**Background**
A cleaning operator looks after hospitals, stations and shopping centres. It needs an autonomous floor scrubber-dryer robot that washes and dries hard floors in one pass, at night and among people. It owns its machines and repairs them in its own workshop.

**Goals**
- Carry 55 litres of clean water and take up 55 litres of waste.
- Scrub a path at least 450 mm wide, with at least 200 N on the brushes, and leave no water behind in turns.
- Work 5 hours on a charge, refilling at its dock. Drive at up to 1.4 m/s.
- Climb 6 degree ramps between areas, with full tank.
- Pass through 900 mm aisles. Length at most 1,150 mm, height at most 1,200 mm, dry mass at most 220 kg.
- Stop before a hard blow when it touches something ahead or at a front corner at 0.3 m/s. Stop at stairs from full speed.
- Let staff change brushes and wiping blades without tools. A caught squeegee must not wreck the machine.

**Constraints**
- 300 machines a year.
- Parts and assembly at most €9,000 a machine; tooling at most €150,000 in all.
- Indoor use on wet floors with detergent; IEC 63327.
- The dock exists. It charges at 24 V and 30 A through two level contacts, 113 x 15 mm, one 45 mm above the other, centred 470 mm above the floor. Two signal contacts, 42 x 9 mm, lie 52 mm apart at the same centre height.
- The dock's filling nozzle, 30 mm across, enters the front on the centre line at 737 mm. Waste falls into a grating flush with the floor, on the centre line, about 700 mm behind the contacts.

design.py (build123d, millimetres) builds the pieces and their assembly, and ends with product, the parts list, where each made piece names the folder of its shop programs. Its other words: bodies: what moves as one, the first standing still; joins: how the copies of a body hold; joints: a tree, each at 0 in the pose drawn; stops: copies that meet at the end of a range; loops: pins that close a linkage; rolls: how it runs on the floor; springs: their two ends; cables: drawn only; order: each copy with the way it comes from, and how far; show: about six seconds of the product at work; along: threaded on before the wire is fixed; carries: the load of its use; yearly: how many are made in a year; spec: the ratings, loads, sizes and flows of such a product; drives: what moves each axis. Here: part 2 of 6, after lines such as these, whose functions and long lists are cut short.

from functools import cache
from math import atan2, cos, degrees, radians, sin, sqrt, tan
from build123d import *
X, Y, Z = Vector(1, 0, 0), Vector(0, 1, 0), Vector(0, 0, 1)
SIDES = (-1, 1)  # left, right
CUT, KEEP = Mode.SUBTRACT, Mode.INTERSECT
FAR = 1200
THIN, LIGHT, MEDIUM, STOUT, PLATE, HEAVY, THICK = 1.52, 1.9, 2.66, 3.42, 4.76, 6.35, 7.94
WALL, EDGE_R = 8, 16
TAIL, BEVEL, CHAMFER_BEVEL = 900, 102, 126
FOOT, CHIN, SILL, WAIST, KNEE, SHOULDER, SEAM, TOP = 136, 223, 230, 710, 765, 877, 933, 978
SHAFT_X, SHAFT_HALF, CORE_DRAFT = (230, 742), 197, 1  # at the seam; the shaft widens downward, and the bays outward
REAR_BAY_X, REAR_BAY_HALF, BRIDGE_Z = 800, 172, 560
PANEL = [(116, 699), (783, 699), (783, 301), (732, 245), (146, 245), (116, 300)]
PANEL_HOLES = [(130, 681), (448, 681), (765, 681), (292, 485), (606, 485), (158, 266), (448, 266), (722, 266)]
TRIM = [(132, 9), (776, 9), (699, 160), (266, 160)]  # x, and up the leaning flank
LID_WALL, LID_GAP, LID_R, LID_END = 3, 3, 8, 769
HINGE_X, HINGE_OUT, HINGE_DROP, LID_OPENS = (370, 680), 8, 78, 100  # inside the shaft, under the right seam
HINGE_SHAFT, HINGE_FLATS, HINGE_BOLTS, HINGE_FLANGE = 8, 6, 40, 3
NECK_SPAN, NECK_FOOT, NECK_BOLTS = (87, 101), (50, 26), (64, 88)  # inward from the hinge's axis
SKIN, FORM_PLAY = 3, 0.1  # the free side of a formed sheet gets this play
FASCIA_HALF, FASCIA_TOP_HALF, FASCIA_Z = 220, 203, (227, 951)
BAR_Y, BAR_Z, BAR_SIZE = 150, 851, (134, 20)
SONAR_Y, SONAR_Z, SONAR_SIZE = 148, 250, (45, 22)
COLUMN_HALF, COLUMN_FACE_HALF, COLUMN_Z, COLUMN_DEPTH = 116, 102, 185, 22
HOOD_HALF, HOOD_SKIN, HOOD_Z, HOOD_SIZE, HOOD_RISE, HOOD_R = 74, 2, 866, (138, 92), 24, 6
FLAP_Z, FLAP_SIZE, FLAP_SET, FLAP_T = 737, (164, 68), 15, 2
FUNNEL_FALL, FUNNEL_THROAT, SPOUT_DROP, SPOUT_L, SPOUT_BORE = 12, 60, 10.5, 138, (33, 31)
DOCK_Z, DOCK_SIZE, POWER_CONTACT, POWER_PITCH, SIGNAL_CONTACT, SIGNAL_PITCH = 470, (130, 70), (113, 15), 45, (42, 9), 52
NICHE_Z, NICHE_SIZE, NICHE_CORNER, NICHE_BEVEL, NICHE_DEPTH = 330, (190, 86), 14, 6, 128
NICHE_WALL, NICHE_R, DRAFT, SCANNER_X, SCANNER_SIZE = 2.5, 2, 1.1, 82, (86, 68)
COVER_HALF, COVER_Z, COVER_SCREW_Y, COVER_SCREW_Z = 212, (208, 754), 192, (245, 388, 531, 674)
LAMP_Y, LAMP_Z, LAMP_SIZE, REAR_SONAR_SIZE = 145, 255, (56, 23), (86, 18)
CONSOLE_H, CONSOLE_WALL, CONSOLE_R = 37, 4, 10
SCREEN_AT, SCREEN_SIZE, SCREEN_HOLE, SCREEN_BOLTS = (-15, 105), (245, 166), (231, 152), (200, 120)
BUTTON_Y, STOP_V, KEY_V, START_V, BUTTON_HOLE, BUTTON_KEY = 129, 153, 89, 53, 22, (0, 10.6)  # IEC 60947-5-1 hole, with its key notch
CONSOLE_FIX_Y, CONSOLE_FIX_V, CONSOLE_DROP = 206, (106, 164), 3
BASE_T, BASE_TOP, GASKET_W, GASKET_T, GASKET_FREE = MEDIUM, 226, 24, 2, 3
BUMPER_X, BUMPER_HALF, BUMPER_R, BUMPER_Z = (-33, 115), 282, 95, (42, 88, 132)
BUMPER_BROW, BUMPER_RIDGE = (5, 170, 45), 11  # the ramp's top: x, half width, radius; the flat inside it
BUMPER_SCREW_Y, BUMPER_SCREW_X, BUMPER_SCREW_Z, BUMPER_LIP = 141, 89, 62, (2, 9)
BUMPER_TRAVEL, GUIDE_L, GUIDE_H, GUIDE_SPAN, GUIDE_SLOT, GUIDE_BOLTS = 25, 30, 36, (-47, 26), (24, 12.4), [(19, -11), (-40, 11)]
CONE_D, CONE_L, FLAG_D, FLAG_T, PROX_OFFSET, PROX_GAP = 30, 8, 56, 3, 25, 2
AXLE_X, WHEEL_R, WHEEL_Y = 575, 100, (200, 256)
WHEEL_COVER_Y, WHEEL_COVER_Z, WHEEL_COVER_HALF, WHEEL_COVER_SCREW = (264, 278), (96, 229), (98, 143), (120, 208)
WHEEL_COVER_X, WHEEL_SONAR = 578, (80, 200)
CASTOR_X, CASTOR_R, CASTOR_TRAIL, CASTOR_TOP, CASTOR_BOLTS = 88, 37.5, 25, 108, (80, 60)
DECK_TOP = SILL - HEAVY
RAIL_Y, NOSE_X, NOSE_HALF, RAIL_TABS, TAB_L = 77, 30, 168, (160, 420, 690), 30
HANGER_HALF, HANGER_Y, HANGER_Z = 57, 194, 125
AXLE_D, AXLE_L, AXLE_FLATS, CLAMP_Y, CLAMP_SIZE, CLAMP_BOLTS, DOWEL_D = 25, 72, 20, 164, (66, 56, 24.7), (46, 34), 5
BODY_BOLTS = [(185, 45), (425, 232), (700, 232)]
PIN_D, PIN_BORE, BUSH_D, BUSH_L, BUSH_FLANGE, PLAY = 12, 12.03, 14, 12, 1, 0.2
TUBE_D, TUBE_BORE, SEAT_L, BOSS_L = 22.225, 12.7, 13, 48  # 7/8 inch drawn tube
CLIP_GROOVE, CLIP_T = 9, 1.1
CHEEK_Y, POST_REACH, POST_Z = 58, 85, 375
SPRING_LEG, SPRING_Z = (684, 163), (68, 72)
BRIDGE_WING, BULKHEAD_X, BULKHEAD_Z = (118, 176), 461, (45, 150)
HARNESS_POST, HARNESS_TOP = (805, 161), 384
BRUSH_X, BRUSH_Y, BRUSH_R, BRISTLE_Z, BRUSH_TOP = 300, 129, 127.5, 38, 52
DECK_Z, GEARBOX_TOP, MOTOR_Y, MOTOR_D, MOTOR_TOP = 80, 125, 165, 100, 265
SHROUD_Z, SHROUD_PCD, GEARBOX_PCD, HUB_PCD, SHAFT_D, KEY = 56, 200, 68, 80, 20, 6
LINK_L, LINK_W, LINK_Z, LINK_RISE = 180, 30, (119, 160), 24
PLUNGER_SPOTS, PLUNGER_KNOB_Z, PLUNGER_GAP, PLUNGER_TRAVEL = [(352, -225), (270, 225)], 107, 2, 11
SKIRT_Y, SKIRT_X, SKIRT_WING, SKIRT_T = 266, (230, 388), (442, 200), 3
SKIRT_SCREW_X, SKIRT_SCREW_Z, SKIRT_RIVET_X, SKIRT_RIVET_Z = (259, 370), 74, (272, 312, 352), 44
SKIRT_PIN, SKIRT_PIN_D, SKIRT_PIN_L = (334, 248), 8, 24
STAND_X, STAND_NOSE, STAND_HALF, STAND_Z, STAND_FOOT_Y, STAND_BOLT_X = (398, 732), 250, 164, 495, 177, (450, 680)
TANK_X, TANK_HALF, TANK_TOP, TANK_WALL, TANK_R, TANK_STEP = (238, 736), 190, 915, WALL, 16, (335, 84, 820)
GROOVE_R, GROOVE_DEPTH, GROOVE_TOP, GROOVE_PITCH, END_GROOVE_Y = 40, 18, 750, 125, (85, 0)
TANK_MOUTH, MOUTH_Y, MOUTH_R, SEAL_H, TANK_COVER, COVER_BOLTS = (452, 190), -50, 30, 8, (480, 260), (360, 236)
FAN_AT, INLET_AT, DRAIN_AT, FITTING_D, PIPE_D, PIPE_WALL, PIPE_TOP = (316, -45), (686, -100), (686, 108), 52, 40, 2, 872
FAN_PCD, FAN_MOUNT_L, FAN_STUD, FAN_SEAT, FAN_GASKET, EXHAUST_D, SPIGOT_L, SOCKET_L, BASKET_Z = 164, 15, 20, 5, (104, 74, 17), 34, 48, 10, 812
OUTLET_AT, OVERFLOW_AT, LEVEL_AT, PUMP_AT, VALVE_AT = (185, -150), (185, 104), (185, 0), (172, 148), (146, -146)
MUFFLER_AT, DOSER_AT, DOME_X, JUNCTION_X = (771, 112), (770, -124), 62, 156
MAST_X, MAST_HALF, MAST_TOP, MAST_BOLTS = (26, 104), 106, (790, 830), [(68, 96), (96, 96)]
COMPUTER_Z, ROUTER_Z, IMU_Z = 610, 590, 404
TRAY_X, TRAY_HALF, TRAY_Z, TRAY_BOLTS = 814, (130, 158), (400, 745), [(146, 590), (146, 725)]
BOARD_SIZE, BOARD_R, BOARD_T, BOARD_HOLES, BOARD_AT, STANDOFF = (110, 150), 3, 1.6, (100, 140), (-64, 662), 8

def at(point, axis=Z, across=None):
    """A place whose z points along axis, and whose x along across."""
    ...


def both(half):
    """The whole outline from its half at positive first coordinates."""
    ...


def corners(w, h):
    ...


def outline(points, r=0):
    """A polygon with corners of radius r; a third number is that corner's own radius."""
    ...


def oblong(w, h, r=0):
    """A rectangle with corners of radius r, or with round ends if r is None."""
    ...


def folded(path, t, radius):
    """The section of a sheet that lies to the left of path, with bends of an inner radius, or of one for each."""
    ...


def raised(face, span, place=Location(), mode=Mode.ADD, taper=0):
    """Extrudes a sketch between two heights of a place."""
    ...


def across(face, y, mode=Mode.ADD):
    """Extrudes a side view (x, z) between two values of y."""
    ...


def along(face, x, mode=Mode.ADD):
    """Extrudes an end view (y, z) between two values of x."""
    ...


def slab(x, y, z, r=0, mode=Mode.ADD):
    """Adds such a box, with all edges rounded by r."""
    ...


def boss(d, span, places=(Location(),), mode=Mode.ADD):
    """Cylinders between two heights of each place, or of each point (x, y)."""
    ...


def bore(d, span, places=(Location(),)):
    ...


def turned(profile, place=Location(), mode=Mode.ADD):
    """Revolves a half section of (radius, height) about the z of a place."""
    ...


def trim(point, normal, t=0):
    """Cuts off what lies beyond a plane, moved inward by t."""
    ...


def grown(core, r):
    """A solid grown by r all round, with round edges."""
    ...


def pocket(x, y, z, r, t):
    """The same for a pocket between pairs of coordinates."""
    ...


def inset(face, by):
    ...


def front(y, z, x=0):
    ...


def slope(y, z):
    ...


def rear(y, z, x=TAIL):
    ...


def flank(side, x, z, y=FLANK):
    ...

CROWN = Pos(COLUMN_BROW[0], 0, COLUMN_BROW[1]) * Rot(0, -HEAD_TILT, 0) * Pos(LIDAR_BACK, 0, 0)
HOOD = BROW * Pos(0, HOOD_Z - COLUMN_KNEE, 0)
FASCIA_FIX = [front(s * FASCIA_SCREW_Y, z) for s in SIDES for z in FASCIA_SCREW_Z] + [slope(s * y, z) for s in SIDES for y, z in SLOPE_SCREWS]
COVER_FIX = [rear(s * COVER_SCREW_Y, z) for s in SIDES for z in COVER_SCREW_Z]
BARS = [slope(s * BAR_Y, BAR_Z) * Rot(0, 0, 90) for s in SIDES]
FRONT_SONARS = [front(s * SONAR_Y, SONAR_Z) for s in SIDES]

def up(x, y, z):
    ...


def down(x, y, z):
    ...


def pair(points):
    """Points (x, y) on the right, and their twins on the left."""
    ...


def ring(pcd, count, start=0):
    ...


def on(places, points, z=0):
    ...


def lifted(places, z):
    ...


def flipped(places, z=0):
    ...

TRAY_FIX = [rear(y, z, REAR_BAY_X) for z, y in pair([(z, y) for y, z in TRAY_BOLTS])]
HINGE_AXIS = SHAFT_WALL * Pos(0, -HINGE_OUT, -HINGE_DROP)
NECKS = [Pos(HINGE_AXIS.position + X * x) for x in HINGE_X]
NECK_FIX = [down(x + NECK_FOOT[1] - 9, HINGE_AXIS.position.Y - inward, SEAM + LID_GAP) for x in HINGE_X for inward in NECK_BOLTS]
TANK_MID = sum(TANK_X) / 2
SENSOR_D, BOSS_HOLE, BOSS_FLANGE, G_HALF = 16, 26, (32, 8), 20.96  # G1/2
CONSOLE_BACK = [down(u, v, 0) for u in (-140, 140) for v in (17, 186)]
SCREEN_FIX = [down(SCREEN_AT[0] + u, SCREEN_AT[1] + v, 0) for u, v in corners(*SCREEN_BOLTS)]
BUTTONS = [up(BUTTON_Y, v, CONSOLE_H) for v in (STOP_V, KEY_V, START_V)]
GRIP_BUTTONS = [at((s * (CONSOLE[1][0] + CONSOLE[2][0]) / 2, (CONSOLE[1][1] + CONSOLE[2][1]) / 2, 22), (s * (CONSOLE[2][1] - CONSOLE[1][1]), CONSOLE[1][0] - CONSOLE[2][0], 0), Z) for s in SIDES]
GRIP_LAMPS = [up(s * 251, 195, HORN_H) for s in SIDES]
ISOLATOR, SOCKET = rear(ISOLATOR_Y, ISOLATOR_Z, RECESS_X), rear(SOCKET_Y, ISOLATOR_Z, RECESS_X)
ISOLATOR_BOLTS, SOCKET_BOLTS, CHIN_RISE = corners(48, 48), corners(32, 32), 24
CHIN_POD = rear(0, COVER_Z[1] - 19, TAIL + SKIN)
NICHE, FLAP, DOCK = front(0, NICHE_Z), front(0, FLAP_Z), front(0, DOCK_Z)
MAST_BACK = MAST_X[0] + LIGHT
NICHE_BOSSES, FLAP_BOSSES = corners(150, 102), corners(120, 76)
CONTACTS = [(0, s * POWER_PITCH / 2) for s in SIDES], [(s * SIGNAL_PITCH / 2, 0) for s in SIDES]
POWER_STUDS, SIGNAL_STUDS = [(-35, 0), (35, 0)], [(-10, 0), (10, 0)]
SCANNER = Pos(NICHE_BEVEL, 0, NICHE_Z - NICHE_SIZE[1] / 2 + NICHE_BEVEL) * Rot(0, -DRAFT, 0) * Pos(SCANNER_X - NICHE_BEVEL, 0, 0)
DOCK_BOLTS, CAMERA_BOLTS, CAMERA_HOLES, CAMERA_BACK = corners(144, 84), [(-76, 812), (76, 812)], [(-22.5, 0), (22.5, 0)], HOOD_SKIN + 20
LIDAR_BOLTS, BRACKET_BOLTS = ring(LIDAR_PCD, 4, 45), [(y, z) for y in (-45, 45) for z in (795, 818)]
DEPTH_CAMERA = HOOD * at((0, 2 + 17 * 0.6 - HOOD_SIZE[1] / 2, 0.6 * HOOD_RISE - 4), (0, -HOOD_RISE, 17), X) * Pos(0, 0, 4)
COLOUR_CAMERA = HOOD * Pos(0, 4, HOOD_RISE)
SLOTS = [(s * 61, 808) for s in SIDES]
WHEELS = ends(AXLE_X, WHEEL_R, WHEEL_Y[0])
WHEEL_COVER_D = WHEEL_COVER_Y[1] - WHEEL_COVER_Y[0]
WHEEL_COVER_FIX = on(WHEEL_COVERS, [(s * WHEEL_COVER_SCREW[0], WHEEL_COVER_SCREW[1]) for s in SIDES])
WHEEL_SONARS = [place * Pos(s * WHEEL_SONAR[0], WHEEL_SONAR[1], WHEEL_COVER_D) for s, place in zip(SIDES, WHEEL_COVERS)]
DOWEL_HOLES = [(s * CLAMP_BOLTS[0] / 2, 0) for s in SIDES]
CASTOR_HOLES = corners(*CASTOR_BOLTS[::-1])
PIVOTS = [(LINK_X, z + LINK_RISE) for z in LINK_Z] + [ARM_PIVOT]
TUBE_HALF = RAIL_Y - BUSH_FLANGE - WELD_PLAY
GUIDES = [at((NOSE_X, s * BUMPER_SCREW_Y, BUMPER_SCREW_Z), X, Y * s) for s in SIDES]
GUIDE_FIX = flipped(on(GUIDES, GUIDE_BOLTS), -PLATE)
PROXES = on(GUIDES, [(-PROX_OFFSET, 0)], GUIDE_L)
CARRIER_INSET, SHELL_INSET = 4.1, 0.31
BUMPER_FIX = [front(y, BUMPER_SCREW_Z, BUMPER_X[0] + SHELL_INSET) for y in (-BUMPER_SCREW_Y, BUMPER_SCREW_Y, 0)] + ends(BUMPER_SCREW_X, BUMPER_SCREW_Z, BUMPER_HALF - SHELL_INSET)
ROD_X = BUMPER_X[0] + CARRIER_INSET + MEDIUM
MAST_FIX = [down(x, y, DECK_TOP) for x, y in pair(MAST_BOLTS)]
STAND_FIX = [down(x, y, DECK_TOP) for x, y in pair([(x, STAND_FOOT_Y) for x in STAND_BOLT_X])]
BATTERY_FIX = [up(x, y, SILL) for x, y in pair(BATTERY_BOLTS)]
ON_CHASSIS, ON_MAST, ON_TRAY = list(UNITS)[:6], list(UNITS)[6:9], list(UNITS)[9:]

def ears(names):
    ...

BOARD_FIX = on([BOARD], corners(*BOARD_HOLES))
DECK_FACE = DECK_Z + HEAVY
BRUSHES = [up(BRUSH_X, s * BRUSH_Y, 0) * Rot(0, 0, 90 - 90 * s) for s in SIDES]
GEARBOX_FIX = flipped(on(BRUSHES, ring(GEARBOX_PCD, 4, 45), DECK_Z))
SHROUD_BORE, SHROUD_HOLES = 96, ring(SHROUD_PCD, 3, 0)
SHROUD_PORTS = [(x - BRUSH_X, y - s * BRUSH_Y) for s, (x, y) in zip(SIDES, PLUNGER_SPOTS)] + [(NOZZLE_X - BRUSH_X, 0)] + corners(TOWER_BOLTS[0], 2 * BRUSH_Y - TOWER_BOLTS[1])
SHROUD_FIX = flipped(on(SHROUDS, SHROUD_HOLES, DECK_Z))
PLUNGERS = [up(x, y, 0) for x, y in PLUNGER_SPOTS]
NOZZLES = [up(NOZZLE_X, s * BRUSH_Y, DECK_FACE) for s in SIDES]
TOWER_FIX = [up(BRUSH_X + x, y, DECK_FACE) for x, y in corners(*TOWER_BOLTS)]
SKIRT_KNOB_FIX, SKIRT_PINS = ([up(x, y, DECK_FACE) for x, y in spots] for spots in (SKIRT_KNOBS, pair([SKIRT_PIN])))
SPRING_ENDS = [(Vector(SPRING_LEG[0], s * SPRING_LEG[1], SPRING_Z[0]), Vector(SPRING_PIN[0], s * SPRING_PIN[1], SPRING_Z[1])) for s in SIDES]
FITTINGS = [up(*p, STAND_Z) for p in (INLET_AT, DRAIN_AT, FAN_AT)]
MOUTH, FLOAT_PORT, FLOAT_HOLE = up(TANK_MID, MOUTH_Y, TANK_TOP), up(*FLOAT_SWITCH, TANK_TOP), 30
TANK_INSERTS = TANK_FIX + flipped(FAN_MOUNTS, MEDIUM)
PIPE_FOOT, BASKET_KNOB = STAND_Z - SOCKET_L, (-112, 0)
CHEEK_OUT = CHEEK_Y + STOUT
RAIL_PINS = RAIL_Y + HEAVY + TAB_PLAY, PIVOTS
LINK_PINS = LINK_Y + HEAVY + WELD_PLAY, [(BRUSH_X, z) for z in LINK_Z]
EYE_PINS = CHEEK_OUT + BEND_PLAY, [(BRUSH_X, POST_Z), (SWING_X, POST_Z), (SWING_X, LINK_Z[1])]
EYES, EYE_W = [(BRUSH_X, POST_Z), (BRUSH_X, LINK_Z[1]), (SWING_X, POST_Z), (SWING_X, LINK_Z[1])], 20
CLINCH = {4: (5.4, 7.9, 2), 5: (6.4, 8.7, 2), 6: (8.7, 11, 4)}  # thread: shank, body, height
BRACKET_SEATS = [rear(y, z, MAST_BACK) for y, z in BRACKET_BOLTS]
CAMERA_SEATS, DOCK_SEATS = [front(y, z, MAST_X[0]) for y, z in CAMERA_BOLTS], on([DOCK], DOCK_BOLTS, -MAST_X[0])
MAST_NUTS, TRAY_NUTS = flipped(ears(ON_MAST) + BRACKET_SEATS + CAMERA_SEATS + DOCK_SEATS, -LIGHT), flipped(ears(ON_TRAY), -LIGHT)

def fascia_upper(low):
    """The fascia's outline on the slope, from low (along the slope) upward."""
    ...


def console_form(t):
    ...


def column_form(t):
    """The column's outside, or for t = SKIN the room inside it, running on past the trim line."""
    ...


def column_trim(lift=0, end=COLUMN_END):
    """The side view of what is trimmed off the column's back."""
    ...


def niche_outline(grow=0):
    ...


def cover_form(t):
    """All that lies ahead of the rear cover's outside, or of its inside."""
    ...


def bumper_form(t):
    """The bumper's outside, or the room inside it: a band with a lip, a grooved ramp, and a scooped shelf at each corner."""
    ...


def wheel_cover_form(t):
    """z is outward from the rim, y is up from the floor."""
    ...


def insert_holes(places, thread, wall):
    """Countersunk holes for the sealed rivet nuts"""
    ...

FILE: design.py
@cache
def tank_core():
    """The recovery tank's inside. Grooves stiffen its walls against the vacuum, and the detergent canister stands on its step."""
    t, out = TANK_WALL, GROOVE_R - GROOVE_DEPTH
    grooves = pair([(TANK_MID + k * GROOVE_PITCH, TANK_HALF + out) for k in (-1, 0, 1)]) + [(x + s * out, y) for s, x, y in zip(SIDES, TANK_X, END_GROOVE_Y)]
    with BuildPart() as p:
        slab((TANK_X[0] + t, TANK_X[1] - t), (t - TANK_HALF, TANK_HALF - t), (STAND_Z + t, TANK_TOP - t), TANK_R - t)
        pocket(*[(start, FAR) for start in TANK_STEP], 8, t)
        fillet(p.edges(Select.NEW), 6)
        for spot in grooves:
            pocket(*[(v - GROOVE_R, v + GROOVE_R) for v in spot], (0, GROOVE_TOP + GROOVE_R), GROOVE_R - 8, t)
            fillet(p.edges(Select.NEW), 6)
    return p.part


@cache
def tank_form():
    return grown(tank_core(), TANK_WALL)


def make_recovery_tank():
    """55 litres stand at FULL_Z, where the float switch stops the fan."""
    with BuildPart() as p:
        add(tank_form())
        add(tank_core(), mode=CUT)
        through = (-TANK_WALL - 1, 1)
        raised(oblong(*TANK_MOUTH, MOUTH_R), through, MOUTH, CUT)
        bore(FITTING_D, through, flipped(FITTINGS))
        bore(FLOAT_HOLE, through, [FLOAT_PORT])
        insert_holes(TANK_INSERTS, 5, TANK_WALL)
    return p.part


def make_tank_cover():
    """Hangs under the lid, and shuts the recovery tank on its seal. The vacuum draws it down with 240 N at 3 kPa; at the fan's 11 kPa it bears 22 MPa"""
    with BuildPart() as p:
        raised(oblong(*TANK_COVER, 30), (0, STOUT))
        bore(6.6, (-1, STOUT + 1), corners(*COVER_BOLTS))
    return p.part


NUT_FLANGE = 0.6
HINGE_STOP = Rot(0, 0, CORE_DRAFT + LID_OPENS)


def flatted(d, flats):
    return (Face(Wire.make_circle(d / 2)) & oblong(flats, 2 * d)).face()


def make_gooseneck():
    """Carries the lid up and over the tank's rim; with the lid open, its straight back lies on the shaft's wall. The origin is on the hinge's axis"""
    (inner, outer), (toe, width), top = NECK_SPAN, NECK_FOOT, SEAM + LID_GAP - NUT_FLANGE - HINGE_AXIS.position.Z
    opened = lambda *points: [(*tuple((HINGE_STOP * Pos(u, v)).position)[:2], r) for u, v, r in points]
    back = opened((-7, -7, 6), (7, -7, 6), (7, 30, 0), (HINGE_OUT, 44, 0), (HINGE_OUT, inner, 0))
    leg = [(-inner, top - 30, 20), (-toe, top - 9, 0), (-toe, top + 1, 0), (-outer, top + 1, 0), (-outer, -26, 18)]
    with BuildPart() as p:
        across(folded([(width, top), (0, top), (0, -40)], STOUT, BEND_R[STOUT]), (-outer - 5, 20))
        along(outline(back + leg), (-1, width + 1), KEEP)
        along(Rot(0, 0, CORE_DRAFT) * flatted(HINGE_SHAFT + 0.1, HINGE_FLATS + 0.1), (-1, STOUT + 1), CUT)
        bore(5.5, (0, 6), [NECKS[0].inverse() * place for place in NECK_FIX[:2]])
    return p.part


CONSOLE_HATCH = (13, 101), (268, 146)


def make_console():
    with BuildPart() as p:
        add(console_form(0))
        add(console_form(CONSOLE_WALL), mode=CUT)
        through = (-CONSOLE_WALL - 1, 1)
        raised(oblong(*SCREEN_HOLE, 4), through, up(*SCREEN_AT, CONSOLE_H), CUT)
        raised(oblong(*CONSOLE_HATCH[1], 8), through, down(*CONSOLE_HATCH[0], 0), CUT)
        bore(BUTTON_HOLE, through, BUTTONS)
        bore(3.5, through, on(BUTTONS, [BUTTON_KEY]))
        bore(16, through, GRIP_BUTTONS)
        bore(8, through, GRIP_LAMPS)
        insert_holes(CONSOLE_BACK, 5, CONSOLE_WALL)
    return p.part


def make_console_base():
    """Carries the pull on the grips into the tank."""
    with BuildPart() as p:
        raised(outline(both([(172, 4), (221, 26), (220, 200), (200, BASE_TOP)]), 10), (0, BASE_T))
        bore(5.5, (-1, 3), [(s * CONSOLE_FIX_Y, v) for s in SIDES for v in CONSOLE_FIX_V] + [tuple(q.position)[:2] for q in CONSOLE_BACK])
        bore(4.5, (-1, 3), [tuple(q.position)[:2] for q in SCREEN_FIX])
        raised(oblong(40, 130, 10), (-1, 3), Pos(BUTTON_Y - 8, (STOP_V + START_V) / 2), CUT)
        raised(oblong(60, 40, 10), (-1, 3), Pos(SCREEN_AT), CUT)
    return p.part


def make_console_gasket():
    """Drawn free. It keeps rain and wash water out of the electrics bay, and is open below, so that warm air gets out."""
    side = CONSOLE_FIX_Y + GASKET_W / 2
    with BuildPart() as p:
        raised(outline(both([(side - GASKET_W, 26), (side, 26), (side, 200), (side - 20, BASE_TOP - 2)])), (0, GASKET_FREE))
        raised(outline(both([(side - GASKET_W, 0), (side - GASKET_W, BASE_TOP - 14)])), (-1, GASKET_FREE + 1), mode=CUT)
        bore(9, (-1, GASKET_FREE + 1), [(s * CONSOLE_FIX_Y, v) for s in SIDES for v in CONSOLE_FIX_V])
    return p.part


def make_side_panel():
    """Its holes are wide, as the tank grows more with heat."""
    with BuildPart() as p:
        across(outline(PANEL, 8), (0, THIN))
        bore(7, (-3, 3), [flank(1, x, z, 0) for x, z in PANEL_HOLES])
    return p.part


def make_side_trim():
    with BuildPart() as p:
        across(outline([(*TRIM[0], 3), (*TRIM[1], 3), TRIM[2], TRIM[3]], 14), (-THIN, 0))
    return p.part


def make_fascia():
    slot = COLUMN_HALF + 3
    with BuildPart() as p:
        across(folded([(FASCIA_Z[1] - KNEE + 10, FASCIA_Z[1] + 10), (0, KNEE), (0, FASCIA_Z[0])], SKIN, EDGE_R), (-FASCIA_HALF, FASCIA_HALF))
        slab((-1, 30), (-slot, slot), (0, KNEE + 12), mode=CUT)
        fillet(p.edges().filter_by(Axis.X).group_by(Axis.Z)[0], 10)
        raised(Pos(0, 212) * oblong(500, 400) - fascia_upper(0), (-6, 2), slope(0, KNEE), CUT)
        raised(outline(both([(slot, 10, 0), (slot, 50), (MAST_HALF + 2, 62), (MAST_HALF + 2, 228)]), 6), (-6, 2), slope(0, KNEE), CUT)
        bore(5.5, (-4, 1), FASCIA_FIX)
        for bar, sonar in zip(BARS, FRONT_SONARS):
            raised(sonar_hole(BAR_SIZE), (-4, 1), bar, CUT)
            raised(sonar_hole(), (-4, 1), sonar, CUT)
    return p.part


def sonar_hole(size=SONAR_SIZE):
    return oblong(size[0] - 5, size[1] - 5, None)


def column_windows():
    """What is routed from the front, as sketches in y and z."""
    return [Pos(0, NICHE_Z) * niche_outline(), Pos(0, FLAP_Z) * oblong(*FLAP_SIZE, 20), Pos(0, DOCK_Z) * oblong(DOCK_SIZE[0] + 1, DOCK_SIZE[1] + 1, 6.5),
            Pos(0, HOOD_Z - 8) * oblong(110, 74, 8), *[Pos(*slot) * oblong(14, 4, None) for slot in SLOTS]]


def make_column():
    with BuildPart() as p:
        add(column_form(0))
        add(column_form(SKIN), mode=CUT)
        across(column_trim(), (-200, 200), CUT)
        for window in column_windows():
            along(window, (-1, 30), CUT)
        bore(4.5, (-SKIN - 1, 1), on([CROWN], LIDAR_BOLTS))
        bore(16, (-SKIN - 1, 1), [CROWN])
    return p.part


def hood_form(t):
    """The hood's outside, or for t = HOOD_SKIN all that lies behind it."""
    w, h = HOOD_SIZE
    with BuildPart() as core:
        loft([HOOD * Pos(0, 0, -4) * oblong(w - 10, h - 9), HOOD * Pos(0, 0, HOOD_RISE - HOOD_R) * oblong(w - 29, h - 40)], ruled=True)
    with BuildPart() as p:
        add(column_form(t - HOOD_SKIN - FORM_PLAY))
        add(grown(core.part, HOOD_R - t))
    return p.part


HOOD_BOX = (-20, 140), (-HOOD_HALF, HOOD_HALF), (HOOD_Z - HOOD_SIZE[1] / 2 - 7, FAR)


def depth_window():
    return HOOD * Pos(0, -38) * oblong(70, 8, 3)


def make_camera_hood():
    with BuildPart() as p:
        add(hood_form(0))
        add(hood_form(HOOD_SKIN), mode=CUT)
        slab(*HOOD_BOX, mode=KEEP)
        extrude(depth_window(), HOOD_RISE, dir=Plane(HOOD).z_dir, mode=CUT)
        bore(18.5, (-4, 3), [COLOUR_CAMERA])
        bore(4.5, (-3, 4), on([CROWN], LIDAR_BOLTS))
        bore(16, (-3, 4), [CROWN])
    return p.part


@cache
def niche_core():
    """The half-round cove, NICHE_R under size; z is outward from the column's face."""
    (w, h), r, draft = (size / 2 - NICHE_BEVEL for size in NICHE_SIZE), NICHE_R, tan(radians(DRAFT))
    clip, back = NICHE_CORNER - 0.6 * NICHE_BEVEL, w - (NICHE_DEPTH - NICHE_BEVEL) * draft
    with BuildPart() as p:
        across(inset(outline(both([(w + 20 * draft, 20 - NICHE_BEVEL, 0), (back, -NICHE_DEPTH, back - 1)])), r), (-h - 5, h + 5))
        for s in SIDES:
            trim((0, s * h, -NICHE_BEVEL), (0, s, -draft), r)
        for a, b in corners(2, 2):
            trim((a * (w - clip), b * h, -NICHE_BEVEL), (a, b, -draft * sqrt(2)), r)
    return p.part


def niche_room():
    """What the mould's core forms."""
    with BuildPart() as p:
        add(grown(niche_core(), NICHE_R))
        loft([Pos(0, 0, -NICHE_BEVEL - 2) * niche_outline(-NICHE_BEVEL - 1.5), niche_outline(-1.6)], ruled=True)
    return p.part


SCANNER_FLOOR, SCANNER_BOLTS = NICHE.inverse() * SCANNER, [(0, -20), (0, 20)]


def niche_moulding():
    with BuildPart() as p:
        add(grown(niche_core(), NICHE_R + NICHE_WALL))
        trim((0, 0, -SKIN), Z)
        raised(oblong(NICHE_SIZE[0] + 8, NICHE_SIZE[1] + 30, 8), (-2 * SKIN, -SKIN))
        fillet(max(p.faces().filter_by_position(Axis.Z, -2 * SKIN, -2 * SKIN), key=lambda face: face.area).inner_wires()[0].edges(), NICHE_WALL / 2)
        raised(niche_outline(-0.2), (-SKIN, 0))
        for spot in NICHE_BOSSES:
            turned([(0, -2 * SKIN + 1), (5.6, -2 * SKIN + 1), (5.6, -2 * SKIN), (4.2, -2 * SKIN - 1.4), (3.9, -MAST_X[0]), (0, -MAST_X[0])], Pos(spot))
        add(niche_room(), mode=CUT)
        bore(2.7, (-MAST_X[0], -2 * SKIN), NICHE_BOSSES)
    return p.part


def make_scanner_niche():
    with BuildPart() as p:
        add(niche_moulding())
        bore(4.5, (-4, 1), on([SCANNER_FLOOR], SCANNER_BOLTS))
        bore(12, (-4, 1), [SCANNER_FLOOR])
    return p.part


def make_flap_bezel():
    w, h = FLAP_SIZE
    with BuildPart() as p:
        raised(oblong(w - 0.4, h - 0.4, 19.8), (-SKIN, 0))
        raised(oblong(w + 8, h + 18, 14), (-SKIN - 3, -SKIN))
        raised(oblong(w - 3, h - 3, 18.5), (-FLAP_SET, -SKIN - 3))
        boss(9, (-FLAP_SET, -SKIN - 3), FLAP_BOSSES)
        loft([Pos(0, 0, -FLAP_SET) * oblong(w - 12, h - 10, 15), oblong(w - 2.8, h - 2.8, 18.6)], ruled=True, mode=CUT)
        bore(2.7, (-FLAP_SET, -SKIN - 1.5), FLAP_BOSSES)
    return p.part


def flap_outline():
    return oblong(FLAP_SIZE[0] + 4, FLAP_SIZE[1] + 22, 14)


def make_fill_flap():
    with BuildPart() as p:
        raised(flap_outline(), (0, FLAP_T))
        bore(4, (-1, 3), FLAP_BOSSES)
        raised(oblong(122, 1.6), (-1, 3), mode=CUT)
        for u in (-47, 0, 47):
            raised(oblong(1.6, 38), (-1, 3), Pos(u, 0), CUT)
    return p.part


FUNNEL_MOUTH = Rot(FUNNEL_FALL, 0, 0) * Pos(0, SPOUT_DROP, 0)


def funnel(grow, throat):
    """The funnel's inside, grown by a wall; z is outward along the spout."""
    (w, h), (wide, narrow) = FLAP_SIZE, SPOUT_BORE
    with BuildPart() as p:
        loft([FUNNEL_MOUTH * oblong(w - 12 + 2 * grow, h - 10 + 2 * grow, 15 + grow), Pos(0, 0, -throat) * oblong(wide + 8 + 2 * grow, wide + 1 + 2 * grow, 16 + grow)], ruled=True)
        turned([(0, -throat), (wide / 2 + grow, -throat), (narrow / 2 + grow, -SPOUT_L), (0, -SPOUT_L)])
    return p.part


def make_fill_funnel():
    """Its floor falls 25 mm from the flap to the spout's end, which enters the tank through a grommet."""
    with BuildPart() as p:
        extrude(FUNNEL_MOUTH * flap_outline(), 3 / cos(radians(FUNNEL_FALL)), dir=-Z)
        add(funnel(2.5, FUNNEL_THROAT + 2.5))
        fillet(p.faces().sort_by_distance((FUNNEL_MOUTH * Pos(0, FLAP_SIZE[1] / 2 + 6, -4)).position)[0].inner_wires()[0].edges(), 1.5)
        add(funnel(0, FUNNEL_THROAT), mode=CUT)
        bore(4.5, (-4, 4), [Pos(place.position) for place in on([FUNNEL_MOUTH], FLAP_BOSSES, -1.5)])
    return p.part


CONTACT_T, CONTACT_THREAD, CONTACT_CORE, DOCK_T = 8, 5.5, 6.7, 5
DOCK_HOLES, DOCK_SINK, TERMINAL_FLANGE = (7.2, 3.5), (4.5, 9.4), 3


def make_contact_plate():
    """Lies behind the column's window, and stands on four spacers on the mast, which takes the dock's push. It is flame-retardant, as its contacts carry the charging current unattended."""
    with BuildPart() as p:
        raised(oblong(DOCK_SIZE[0] + 30, DOCK_SIZE[1] + 30, 8), (-SKIN - DOCK_T, -SKIN))
        for spots, studs, d in zip(CONTACTS, (POWER_STUDS, SIGNAL_STUDS), DOCK_HOLES):
            bore(d, (-12, 0), on([Pos(spot) for spot in spots], studs))
        for spot in DOCK_BOLTS:
            turned([(0, 0), (DOCK_SINK[1] / 2, 0), (DOCK_SINK[0] / 2, (DOCK_SINK[0] - DOCK_SINK[1]) / 2), (DOCK_SINK[0] / 2, -DOCK_T), (0, -DOCK_T)], Pos(*spot, -SKIN), CUT)
    return p.part


DOCK_SPACER = 11, 5.5, MAST_X[0] - SKIN - DOCK_T


def make_dock_spacer():
    return spacer(*DOCK_SPACER)


def contact(size, studs, thread):
    with BuildPart() as p:
        raised(oblong(*size, 4), (0, CONTACT_T))
        bore(thread, (0, CONTACT_THREAD), studs)
        bore(round(0.83 * thread, 1), (0, CONTACT_CORE), studs)
    return p.part


def make_power_contact():
    return contact(POWER_CONTACT, POWER_STUDS, 4)


def make_signal_contact():
    return contact(SIGNAL_CONTACT, SIGNAL_STUDS, 3)


def cover_windows():
    """What is routed from behind, as sketches in y and z."""
    return [Pos(s * LAMP_Y, LAMP_Z) * oblong(LAMP_SIZE[0] - 5, LAMP_SIZE[1] - 5, None) for s in SIDES]

def make_rear_cover():
    with BuildPart() as p:
        add(cover_form(0))
        add(cover_form(SKIN), mode=CUT)
        slab((810, 950), (-COVER_HALF, COVER_HALF), COVER_Z, mode=KEEP)
        for window in cover_windows():
            along(window, (TAIL - 1, TAIL + 5), CUT)
        through = (-SKIN - 1, 1)
        bore(6, through, lifted(COVER_FIX, SKIN))
        bore(14, through, [ISOLATOR, CHIN_POD])
        bore(30, through, [SOCKET])
        bore(4.5, through, on([ISOLATOR], ISOLATOR_BOLTS) + on([SOCKET], SOCKET_BOLTS))
    return p.part


def make_chin_pod():
    with BuildPart() as p:
        loft([outline(both([(72, -19), (90, 18)]), 5), Pos(0, 0, CHIN_RISE) * outline(both([(58, -13), (72, 18)]), 5)], ruled=True)
        loft([outline(both([(67, -15), (83, 14)]), 2), Pos(0, 0, CHIN_RISE - SKIN) * outline(both([(56, -10), (67, 14)]), 2)], ruled=True, mode=CUT)
        raised(sonar_hole(REAR_SONAR_SIZE), (0, CHIN_RISE + 1), Pos(0, 2), CUT)
    return p.part


def wheel_cover(side):
    with BuildPart() as p:
        add(wheel_cover_form(0))
        add(wheel_cover_form(SKIN), mode=CUT)
        trim((0, 0, PLAY), -Z)
        bore(5.5, (0, 20), [(s * WHEEL_COVER_SCREW[0], WHEEL_COVER_SCREW[1]) for s in SIDES])
        raised(sonar_hole(), (0, 20), Pos(side * WHEEL_SONAR[0], WHEEL_SONAR[1]), CUT)
    return p.part


def make_left_wheel_cover():
    return wheel_cover(-1)


def make_right_wheel_cover():
    return wheel_cover(1)


def bumper_opening():
    x, half, r = BUMPER_BROW
    return Pos(x + BUMPER_RIDGE + 80, 0) * oblong(160, 2 * (half - BUMPER_RIDGE), r - BUMPER_RIDGE)


def make_bumper_shell():
    with BuildPart() as p:
        add(bumper_form(0))
        add(bumper_form(SKIN), mode=CUT)
        trim((0, 0, BUMPER_Z[0]), -Z)
        trim((BUMPER_X[1], 0, 0), X)
        raised(bumper_opening(), (0, 200), mode=CUT)
        bore(5.5, (-SKIN - 1, 1), BUMPER_FIX)
    return p.part


def shroud_form(t):
    with BuildPart() as p:
        turned([(0, 40), (BRUSH_R + 1 - t, 40), (BRUSH_R - t, 68 - t / 2), (BRUSH_R - 3 - t, 71 - t / 2), (BRUSH_R - 3.3 - t, DECK_Z - t, 4 - t), (0, DECK_Z - t)])
    return p.part


def make_brush_shroud():
    """One shroud serves both sides, so it has the holes for plunger and tower screws twice."""
    with BuildPart() as p:
        add(shroud_form(0))
        add(shroud_form(SKIN), mode=CUT)
        trim((0, 0, SHROUD_Z), -Z)
        top = (DECK_Z - SKIN - 1, DECK_Z + 1)
        bore(SHROUD_BORE, top)
        bore(4.5, top, SHROUD_HOLES)
        bore(18, top, SHROUD_PORTS)
    return p.part


# ---------------------------------------------------------------- welded chassis
FLANGE_X, FLANGE_Z, BEND_R = (445, 711), 193, {LIGHT: 2, MEDIUM: 3, STOUT: 4, HEAVY: 8, THICK: 10}
DRAIN_HOLE, DOCK_DRAIN_HOLE, NOSE_HOLE, WHEEL_LEAD_HOLE = (698, 112), (700, 0), (111, 0), (672, 146)
GROMMET_HOLE, HOSE_HOLE, SPOUT_HOLE, NOSE_WINDOW, MAST_WINDOW = 24, 40, 32, (46, 140, 14), (50, 20, 8)
ROUTER_LEAD = front(0, ROUTER_Z - 70, MAST_X[0])


def base_taps():
    """Tapped holes of the base plate, by thread."""
    return {4: ears(ON_CHASSIS), 5: WHEEL_COVER_FIX, 6: BATTERY_FIX}


def make_base_plate():
    y, edge = WHEEL_COVER_Y[0], WHEEL_COVER_Y[0] - HEAVY - BEND_R[HEAVY] - 4
    half = [(NOSE_X, 112), (122, 112), (122, 188), (226, 188), (226, 106), (390, 106), (400, edge), (724, edge), (724, 166), (818, 166), (818, 82), (724, 82)]
    with BuildPart() as p:
        raised(outline(half + [(x, -v) for x, v in reversed(half)], 6), (DECK_TOP, SILL))
        along(folded([(y, FLANGE_Z), (y, SILL), (-y, SILL), (-y, FLANGE_Z)], HEAVY, BEND_R[HEAVY]), FLANGE_X)
        through = (DECK_TOP - 1, SILL + 1)
        raised(oblong(116, 144, 8), through, Pos(BRUSH_X - 11, 0), CUT)
        raised(oblong(150, 110, 20), through, Pos(555, 0), CUT)
        raised(oblong(*NOSE_WINDOW), through, Pos(NOSE_HOLE), CUT)
        bore(HOSE_HOLE, through, [DRAIN_HOLE])
        bore(SPOUT_HOLE, through, [DOCK_DRAIN_HOLE])
        bore(28, through, [LEVEL_AT])
        bore(BOSS_FLANGE[0] + 5, through, [OUTLET_AT, OVERFLOW_AT, MUFFLER_AT])
        for spot in pair([(x, RAIL_Y + HEAVY / 2) for x in RAIL_TABS]):
            raised(oblong(TAB_L + 2 * PLAY, HEAVY + 2 * PLAY), through, Pos(spot), CUT)
        bore(2 * WHEEL_R + 12, (0, WHEEL_COVER_Y[0] - WHEEL_Y[0] + 1), WHEELS)
        bore(GROMMET_HOLE, through, pair([WHEEL_LEAD_HOLE]))
        bore(9, through, pair(BODY_BOLTS))
        bore(7, (-HEAVY - 1, 1), MAST_FIX + STAND_FIX)
        for thread, places in base_taps().items():
            bore(thread, (-HEAVY - 1, 1), places)
        for sonar in WHEEL_SONARS:
            raised(oblong(44, 22, 6), (-WHEEL_COVER_D - HEAVY - 1, 0), sonar * Pos(0, -2), CUT)
    return p.part


def make_rail():
    """Its tabs locate it in the base plate, and its nose is cut back for the bumper's stroke."""
    low = CASTOR_TOP + HEAVY
    with BuildPart() as p:
        across(outline([(NOSE_X, DECK_TOP, 0), (NOSE_X, 156), (NOSE_X + BUMPER_TRAVEL, 138), (NOSE_X + BUMPER_TRAVEL, low, 0), (138, low, 0), (168, 150), (425, 150), (458, 114), (664, 114), (722, 195), (722, DECK_TOP, 0)], 15), (0, HEAVY))
        for x in RAIL_TABS:
            slab((x - TAB_L / 2, x + TAB_L / 2), (0, HEAVY), (DECK_TOP, SILL - 1))
        across(Pos(112, 190) * oblong(64, 44, 14), (-1, 8), CUT)
        bore(PIN_BORE, (-1, 8), [flank(1, x, z, 0) for x, z in PIVOTS])
    return p.part


PROX_LEAD_Y, PROX_LEAD_HOLE = 82, 16
PROX_LEADS = [rear(s * PROX_LEAD_Y, BUMPER_SCREW_Z, NOSE_X) for s in SIDES]


def make_nose_plate():
    low = BUMPER_SCREW_Z - GUIDE_H / 2
    with BuildPart() as p:
        along(outline(both([(68, 102), (68, low), (NOSE_HALF, low), (NOSE_HALF, 84), (116, CASTOR_TOP + HEAVY)]), 6), (NOSE_X - PLATE, NOSE_X))
        for guide in GUIDES:
            raised(oblong(GUIDE_SLOT[0] + 1, GUIDE_SLOT[1] + 0.6, None), (-6, 1), guide, CUT)
        bore(5.5, (-6, 1), GUIDE_FIX)
        bore(12.5, (-6, 1), lifted(PROXES, -GUIDE_L))
        bore(PROX_LEAD_HOLE, (-6, 1), PROX_LEADS)
    return p.part


def make_castor_bridge():
    """Its wings roof the bumper's guides and switches."""
    (x, y), nose, tail = BRIDGE_WING, NOSE_X - CASTOR_X, 52
    half = [(nose, 124, 2), (nose + 44, y), (x - CASTOR_X, y), (x - CASTOR_X, 88), (tail, 88, 2)]
    with BuildPart() as p:
        raised(outline(half + [(u, -v, *r) for u, v, *r in reversed(half)], 8), (0, HEAVY))
        bore(9, (-1, 8), CASTOR_HOLES)
        bore(14, (-1, 8), [(q.position.X - CASTOR_X, q.position.Y) for q in ears(["Cliff sensor"]) + MAST_FIX])  # for the driver
    return p.part


def make_bulkhead():
    """Braces rail and base plate ahead of a wheel, and keeps the brushes' spray off its motor; the sonar's lead passes through its cope."""
    rail, edge, (low, knee) = RAIL_Y + HEAVY, WHEEL_COVER_Y[0] - HEAVY - BEND_R[HEAVY], BULKHEAD_Z
    with BuildPart() as p:
        along(outline([(rail, low), (HANGER_Y, low), (edge, knee), (edge, DECK_TOP, 0), (rail + 22, DECK_TOP, 0), (rail + 22, 184), (rail, 184, 0)], 8), (0, MEDIUM))
    return p.part


def make_axle_hanger():
    top = DECK_TOP - HANGER_Z
    with BuildPart() as p:
        across(folded([(-HANGER_HALF, top), (-HANGER_HALF, 0), (HANGER_HALF, 0), (HANGER_HALF, top)], THICK, BEND_R[THICK]), (RAIL_Y + HEAVY - CLAMP_Y, HANGER_Y - CLAMP_Y))
        bore(8, (-1, THICK + 1), corners(*CLAMP_BOLTS))
        bore(DOWEL_D + 0.1, (-1, THICK + 1), DOWEL_HOLES)
    return p.part


CLAMP_LEAD = 1


def make_axle_clamp():
    """Two of these squeeze the flats of a hub motor's shaft. Two pins hold them on it while the wheel is offered up, and set its toe in the hanger."""
    (w, length, h), half, floor = CLAMP_SIZE, AXLE_D / 2 + 0.1, HANGER_Z - WHEEL_R - AXLE_FLATS / 2
    with BuildPart() as p:
        slab((-w / 2, w / 2), (-length / 2, length / 2), (0, h))
        across(outline(both([(half, floor), (half, h - CLAMP_LEAD), (half + CLAMP_LEAD, h)])), (-length, length), CUT)
        bore(9, (-1, h + 1), corners(*CLAMP_BOLTS))
        bore(DOWEL_D, (-1, h + 1), DOWEL_HOLES)
    return p.part


def channel(floor, top, x):
    """A U of the width that takes an actuator's eye and its spacers."""
    along(folded([(-CHEEK_OUT, top), (-CHEEK_OUT, floor), (CHEEK_OUT, floor), (CHEEK_OUT, top)], STOUT, BEND_R[STOUT]), x)


def make_actuator_post():
    top = POST_Z + 16
    with BuildPart() as p:
        raised(folded([(-16, -CHEEK_OUT), (POST_REACH, -CHEEK_OUT), (POST_REACH, CHEEK_OUT), (-16, CHEEK_OUT)], STOUT, BEND_R[STOUT]), (SILL, top))
        across(outline([(50, SILL, 0), (POST_REACH + 5, SILL, 0), (POST_REACH + 5, top, 0), (-16, top), (-16, POST_Z - 14), (50, POST_Z - 75)], 12), (-80, 80), KEEP)
        bore(PIN_BORE, (-80, 80), [flank(1, 0, POST_Z, 0)])
    return p.part


def make_spring_leg():
    """Anchors a centring spring."""
    z = SPRING_Z[0]
    with BuildPart() as p:
        across(outline([(-22, DECK_TOP, 0), (-30, z + 10), (-14, z - 14), (9, z - 14), (9, z + 50), (28, DECK_TOP, 0)], 8), (-PLATE / 2, PLATE / 2))
        bore(6, (-4, 4), [flank(1, 0, z, 0)])
    return p.part


def make_harness_post():
    """The cables that run forward are tied to its holes."""
    with BuildPart() as p:
        across(outline(both([(11, SILL, 0), (11, HARNESS_TOP + 12, 8)])), (-PLATE / 2, PLATE / 2))
        bore(6, (-4, 4), [flank(1, 0, z, 0) for z in range(HARNESS_TOP, SILL + 60, -24)])
    return p.part


def sleeve(length):
    with BuildPart() as p:
        inner, outer = BUSH_D / 2, TUBE_D / 2
        end = [(TUBE_BORE / 2, SEAT_L), (inner, SEAT_L), (inner, 0.5), (inner + 0.5, 0), (outer - 0.5, 0), (outer, 0.5)]
        turned(end + [(r, length - z) for r, z in reversed(end)])
    return p.part


def make_pivot_boss():
    return sleeve(BOSS_L)


def make_pivot_tube():
    return sleeve(2 * TUBE_HALF)


PIN_R, PIN_END = PIN_D / 2 - 0.02, 3


def clip_end(z):
    """The section of a pin from its clip groove at z to its end."""
    top, groove = z + CLIP_T + 0.2, CLIP_GROOVE / 2
    return [(PIN_R, z), (groove, z), (groove, top), (PIN_R, top), (PIN_R, top + PIN_END - 0.8), (PIN_R - 0.8, top + PIN_END), (0, top + PIN_END)]


def cross_pin(half):
    with BuildPart() as p:
        turned([(r, -z) for r, z in reversed(clip_end(half))] + clip_end(half))
    return p.part


def make_rail_pin():
    return cross_pin(RAIL_PINS[0])


def make_link_pin():
    return cross_pin(LINK_PINS[0])


def make_eye_pin():
    return cross_pin(EYE_PINS[0])


def spacer(outer, inner, length):
    with BuildPart() as p:
        boss(outer, (0, length))
        bore(inner, (0, length))
    return p.part


EYE_SPACER, COVER_SPACER = (18, PIN_D + 0.3, CHEEK_Y - EYE_W / 2 - 0.6), (11, 5.5, WHEEL_COVER_D - SKIN)


def make_eye_spacer():
    return spacer(*EYE_SPACER)


def make_cover_spacer():
    return spacer(*COVER_SPACER)


# ---------------------------------------------------------------- bumper
def make_bumper_carrier():
    """Its ends are turned in, and close the shell."""
    x, y, end, inner = BUMPER_X[0] + CARRIER_INSET, BUMPER_HALF - CARRIER_INSET, BUMPER_X[1] - 1, BRIDGE_WING[1] + 9
    low, high, corner, foot = BUMPER_SCREW_Z - 12, BUMPER_SCREW_Z + 12, BUMPER_R - CARRIER_INSET - MEDIUM, BUMPER_Z[0] + 1
    wall = [(inner, foot), (y - 7, foot), (y - 7, low), (y + 1, low), (y + 1, high), (y - 7, high), (y - 7, BUMPER_Z[1] - 3), (inner, BUMPER_Z[2] - 12)]
    with BuildPart() as p:
        raised(folded([(end, inner), (end, y), (x, y), (x, -y), (end, -y), (end, -inner)], MEDIUM, [BEND_R[MEDIUM], corner, corner, BEND_R[MEDIUM]]), (foot, BUMPER_Z[2]))
        along(outline(both(wall)), (x - 1, end + 1), KEEP)
        for z in ((0, low), (high, FAR)):
            slab((x - 1, end - 10), (-FAR, FAR), z, mode=CUT)
        bore(5.5, (-8, 0), BUMPER_FIX[:2])
        bore(CLINCH[5][0], (-8, 0), BUMPER_FIX[2:])
    return p.part


ROD_GUIDE, ROD_THREAD = NOSE_X - PLATE - ROD_X, 14  # from the carrier to the nose plate; depth of the threads
ROD_L = NOSE_X + GUIDE_L - CONE_L - ROD_X


def make_bumper_rod():
    """Its shoulder meets the nose plate at the end of the stroke."""
    shoulder = ROD_GUIDE - BUMPER_TRAVEL
    with BuildPart() as p:
        turned([(0, 0), (7.5, 0), (7.5, shoulder), (PIN_R, shoulder), (PIN_R, ROD_L - 0.5), (PIN_R - 0.5, ROD_L), (0, ROD_L)])
        for end in (Location(), down(0, 0, ROD_L)):
            turned([(0, 0), (2.5, 0), (2.5, ROD_THREAD), (2.1, ROD_THREAD), (2.1, ROD_THREAD + 1.34), (0, ROD_THREAD + 2.6)], end, CUT)
    return p.part


def make_bumper_guide():
    """The rod floats sideways in its slot, so the bumper yaws under a hit on its corner, and cannot jam; x is outward."""
    r = CONE_D / 2
    with BuildPart() as p:
        slab(GUIDE_SPAN, (-GUIDE_H / 2, GUIDE_H / 2), (0, GUIDE_L))
        raised(oblong(*GUIDE_SLOT, None), (-1, GUIDE_L + 1), mode=CUT)
        turned([(0, GUIDE_L - r), (r, GUIDE_L), (0, GUIDE_L)], mode=CUT)
        bore(12, (-1, GUIDE_L + 1), [(-PROX_OFFSET, 0)])
        bore(5, (-1, GUIDE_L + 1), GUIDE_BOLTS)
    return p.part


def make_bumper_cone():
    """Centres the bumper in the guide's seat, and its disc is what the switch sees. A push from any side lifts it off, and 2 mm trip the switch."""
    r, top = CONE_D / 2, PROX_GAP + FLAG_T
    with BuildPart() as p:
        turned([(2.75, -CONE_L), (r - CONE_L, -CONE_L), (r, 0), (r, PROX_GAP), (FLAG_D / 2, PROX_GAP), (FLAG_D / 2, top), (2.75, top)])
    return p.part


def coil(outer, wire, length):
    return spacer(outer, outer - 2 * wire, length)


BUMPER_SPRING, PLUNGER_SPRING, CENTRING_SPRING = (24, 1.6), (18, 1.2), (27, 1.8)  # outside diameter, wire
PLUNGER_SPRING_L = PLUNGER_KNOB_Z - DECK_FACE - BUSH_FLANGE
CENTRING_SPRING_L = (SPRING_ENDS[0][1] - SPRING_ENDS[0][0]).length


def make_bumper_spring():
    return coil(*BUMPER_SPRING, ROD_GUIDE)


def make_plunger_spring():
    return coil(*PLUNGER_SPRING, PLUNGER_SPRING_L)


def make_centring_spring():
    return coil(*CENTRING_SPRING, CENTRING_SPRING_L)


# ---------------------------------------------------------------- stand, mast and tray
STAND_LAP = 40


def make_tank_stand():
    y = STAND_HALF - MEDIUM
    with BuildPart() as p:
        along(folded([(y, STAND_Z - STAND_LAP), (y, STAND_Z), (-y, STAND_Z), (-y, STAND_Z - STAND_LAP)], MEDIUM, BEND_R[MEDIUM]), (STAND_NOSE, STAND_X[1]))
        top = (-MEDIUM - 1, 1)
        bore(72, top, FITTINGS[:2])
        bore(FAN_GASKET[0] + 6, top, FITTINGS[2:])
        bore(6.6, top, flipped(TANK_INSERTS))
    return p.part


STAND_MID = sum(STAND_X) / 2


def make_stand_leg():
    """Screwed from below, so that tank and stand lift out once lid and hinges are off, and then the battery."""
    y, half = STAND_HALF - MEDIUM, STAND_X[1] - STAND_MID
    with BuildPart() as p:
        along(folded([(y, STAND_Z - 12), (y, SILL), (STAND_FOOT_Y + 10, SILL)], MEDIUM, BEND_R[MEDIUM]), (-half, half))
        for s in SIDES:
            across(Pos(s * half / 2, 350) * oblong(100, 150, 30), (0, 200), CUT)
        bore(CLINCH[6][0], (SILL - 1, SILL + 4), [(x - STAND_MID, STAND_FOOT_Y) for x in STAND_BOLT_X])
    return p.part


def make_mast():
    x0, x1 = MAST_X
    with BuildPart() as p:
        raised(folded([(x1, MAST_HALF), (x0, MAST_HALF), (x0, -MAST_HALF), (x1, -MAST_HALF)], LIGHT, BEND_R[LIGHT]), (SILL + HEAVY, MAST_TOP[0]))
        along(outline(both([(94, MAST_TOP[0] - 5, 0), (94, MAST_TOP[1], 10)])), (x0, MAST_BACK))
        web = (-MAST_BACK - 1, 1 - MAST_X[0])
        raised(niche_outline(-2.5), web, NICHE, CUT)
        raised(oblong(FLAP_SIZE[0] - 4, FLAP_SIZE[1] + 28, 12), web, FLAP * Pos(0, -3), CUT)
        raised(oblong(100, 60, 6), web, DOCK, CUT)
        raised(oblong(*MAST_WINDOW), (-LIGHT - 1, 1), ROUTER_LEAD, CUT)
        bore(4, web, on([NICHE], NICHE_BOSSES))
        bore(CLINCH[4][0], (-LIGHT - 1, 1), MAST_NUTS)
    return p.part


def make_mast_foot():
    with BuildPart() as p:
        raised(Pos(sum(MAST_X) / 2 + 1, 0) * oblong(MAST_X[1] - MAST_X[0] + 10, 2 * MAST_HALF + 8, 4), (SILL, SILL + HEAVY))
        raised(oblong(NOSE_WINDOW[0] + 8, NOSE_WINDOW[1] + 8, NOSE_WINDOW[2] + 4), (SILL - 1, SILL + 8), Pos(NOSE_HOLE), CUT)
        bore(6, (SILL - 1, SILL + 8), pair(MAST_BOLTS))
    return p.part


def make_lidar_bracket():
    seat = lambda u: tuple((CROWN * Pos(u, 0, -SKIN)).position)[::2]
    with BuildPart() as p:
        across(folded([seat(34), seat(-46), (MAST_BACK, 838), (MAST_BACK, 786)], MEDIUM, BEND_R[MEDIUM]), (-62, 62))
        bore(4.5, (-SKIN - 4, 0), on([CROWN], LIDAR_BOLTS))
        bore(20, (-SKIN - 4, 0), [CROWN])
        bore(4.5, (-1, 4), BRACKET_SEATS)
        knee = Vector(seat(-46)[0] - MAST_BACK, 0, seat(-46)[1] - 838)
        raised(oblong(94, 46, 8), (-6, 2), at(Vector(MAST_BACK, 0, 838) + knee * 0.42, Y.cross(knee) * -1, Y), CUT)
    return p.part


CAMERA_SEAT = DEPTH_CAMERA * Pos(0, 0, -CAMERA_BACK)


def make_camera_bracket():
    """Holds the depth camera behind its window."""
    seat, rise = CAMERA_SEAT.position, Plane(CAMERA_SEAT).y_dir * -1
    tip, knee = seat + rise * -9, seat + rise * ((MAST_X[0] - THIN - seat.X) / rise.X)
    with BuildPart() as p:
        across(folded([(tip.X, tip.Z), (knee.X, knee.Z), (knee.X, CAMERA_BOLTS[0][1] - 7)], THIN, 2), (-84, 84))
        for s in SIDES:
            slab((0, 30), (s * 36, s * 90), (knee.Z - 6, FAR), mode=CUT)
        bore(4.5, (-1, 3), CAMERA_SEATS)
        bore(11, (-3, 1), lifted(BRACKET_SEATS[1::2], -LIGHT))
        bore(3.4, (-3, 1), on([CAMERA_SEAT], CAMERA_HOLES))
        bore(9, (-3, 1), [CAMERA_SEAT])
    return p.part


def make_electrics_tray():
    (y, foot), x = TRAY_HALF, REAR_BAY_X + LIGHT
    with BuildPart() as p:
        raised(folded([(x, -foot), (x, -y), (TRAY_X, -y), (TRAY_X, y), (x, y), (x, foot)], LIGHT, BEND_R[LIGHT]), TRAY_Z)
        bore(5.5, (-1, 3), TRAY_FIX)
        bore(CLINCH[4][0], (-3, 1), TRAY_NUTS)
        bore(4.2, (-STANDOFF - 1, 0), BOARD_FIX)
    return p.part


def make_control_board():
    with BuildPart() as p:
        raised(oblong(*BOARD_SIZE, BOARD_R), (0, BOARD_T))
        bore(3.2, (-1, 2), corners(*BOARD_HOLES))
    return p.part


def make_standpipe():
    return spacer(PIPE_D, PIPE_D - 2 * PIPE_WALL, PIPE_TOP - PIPE_FOOT)


BASKET, BASKET_X, BASKET_T = (150, 76, 60), -30, 0.91


def make_debris_basket():
    """Stands on the collar of the inlet pipe, whose axis is at the origin."""
    length, width, h = BASKET
    x0, x1, y, t = BASKET_X - length, BASKET_X, width / 2, BASKET_T
    with BuildPart() as p:
        across(folded([(x0, h), (x0, 0), (x1, 0), (x1, h)], t, 1), (3 - y, y - 3))
        along(folded([(-y, h), (-y, 0), (y, 0), (y, h)], t, 1), (x0 + 3, x1 - 3))
        bore(6.6, (-1, 2), [BASKET_KNOB])
        for x in range(x0 + 15, x1 - 10, 10):
            across(Pos(x, 32) * oblong(3, 42, None), (-y - 1, y + 1), CUT)
            if x < BASKET_KNOB[0] - 15:
                raised(oblong(3, 50, None), (-1, 2), Pos(x, 0), CUT)
    return p.part


# ---------------------------------------------------------------- brush deck
def deck_taps():
    return {4: flipped(SHROUD_FIX, -HEAVY), 6: TOWER_FIX + SKIRT_KNOB_FIX, 10: NOZZLES}


def make_deck_plate():
    with BuildPart() as p:
        with BuildSketch(Plane.XY.offset(DECK_Z)):
            with Locations(*pair([(BRUSH_X, BRUSH_Y)])):
                Circle(BRUSH_R - 2)
            with Locations((BRUSH_X + 4, 0)):
                Rectangle(170, 2 * BRUSH_Y)
            with Locations((318, 0)):
                RectangleRounded(136, 2 * (SKIRT_Y - 9), 6)
        extrude(amount=HEAVY)
        through = (DECK_Z - 1, DECK_FACE + 1)
        bore(44.4, through, BRUSHES)
        bore(BUSH_D, through, PLUNGERS)
        bore(SKIRT_PIN_D, (-HEAVY - 1, 1), SKIRT_PINS)
        bore(6.6, (-HEAVY - 1, 1), GEARBOX_FIX)
        for thread, places in deck_taps().items():
            bore(thread, (-HEAVY - 1, 1), places)
    return p.part


def make_deck_tower():
    top = LINK_Z[1] + 14
    with BuildPart() as p:
        channel(DECK_FACE, top, (BRUSH_X - 36, BRUSH_X + 36))
        across(Pos(BRUSH_X, 0) * outline(both([(36, DECK_FACE - 1, 0), (36, LINK_Z[0] + 8, 20), (14, top, 10)])), (-80, 80), KEEP)
        bore(PIN_BORE, (-80, 80), [flank(1, BRUSH_X, z, 0) for z in LINK_Z])
        bore(6.6, (-1, 5), TOWER_FIX)
    return p.part


def make_lift_link():
    with BuildPart() as p:
        raised(Pos(LINK_L / 2, 0) * oblong(LINK_L + LINK_W, LINK_W, None), (0, HEAVY))
        boss(LINK_W + 6, (0, HEAVY), [(LINK_L, 0)])
        bore(BUSH_D, (-1, 8))
        bore(TUBE_D + 0.2, (-1, 8), [(LINK_L, 0)])
    return p.part


HUB_D, HUB_FLANGE, HUB_H, KEYWAY, PEG_BORE, MAGNET, MAGNET_BORE = 110, 8, 22, 12.8, 10.5, (10, 5), 10.1


def make_brush_hub():
    with BuildPart() as p:
        r = SHAFT_D / 2 + 0.01
        turned([(r, 0), (HUB_D / 2, 0), (HUB_D / 2, HUB_FLANGE), (20, HUB_FLANGE), (20, HUB_H), (r + 0.5, HUB_H), (r, HUB_H - 0.5)])
        slab((0, KEYWAY), (-KEY / 2 - 0.01, KEY / 2 + 0.01), (0, HUB_H), mode=CUT)
        bore(PEG_BORE, (0, HUB_FLANGE), ring(HUB_PCD, 3))
        bore(MAGNET_BORE, (0, HUB_FLANGE), ring(HUB_PCD, 3, 60))
    return p.part


PLUNGER_FOOT = BRUSH_TOP + PLUNGER_GAP


def make_release_pin():
    head, top = DECK_FACE - BUSH_L, PLUNGER_KNOB_Z
    with BuildPart() as p:
        turned([(0, PLUNGER_FOOT), (7.5, PLUNGER_FOOT), (7.5, head), (PIN_R, head), (PIN_R, top), (3.1, top), (3.1, top + 2.65), (4, top + 2.65), (4, top + 13.5), (3.5, top + 14), (0, top + 14)])
    return p.part


RELEASE_STOP = 15, PIN_D + 0.3, PLUNGER_SPRING_L - PLUNGER_TRAVEL


def make_release_stop():
    """Lies inside the spring, and ends the stroke before the coils close."""
    return spacer(*RELEASE_STOP)


def skirt_path(side, inward):
    """The skirt's plan, such that the sheet lies outside it."""
    bend = (SKIRT_X[1] - inward * tan(atan2(SKIRT_Y - SKIRT_WING[1], SKIRT_WING[0] - SKIRT_X[1]) / 2), side * (SKIRT_Y - inward))
    path = [(SKIRT_X[0], bend[1]), bend, (bend[0] + SKIRT_WING[0] - SKIRT_X[1], bend[1] + side * (SKIRT_WING[1] - SKIRT_Y))]
    return path[::side]


def skirt_holes(side):
    return [flank(side, x, SKIRT_RIVET_Z, SKIRT_Y) for x in SKIRT_RIVET_X]
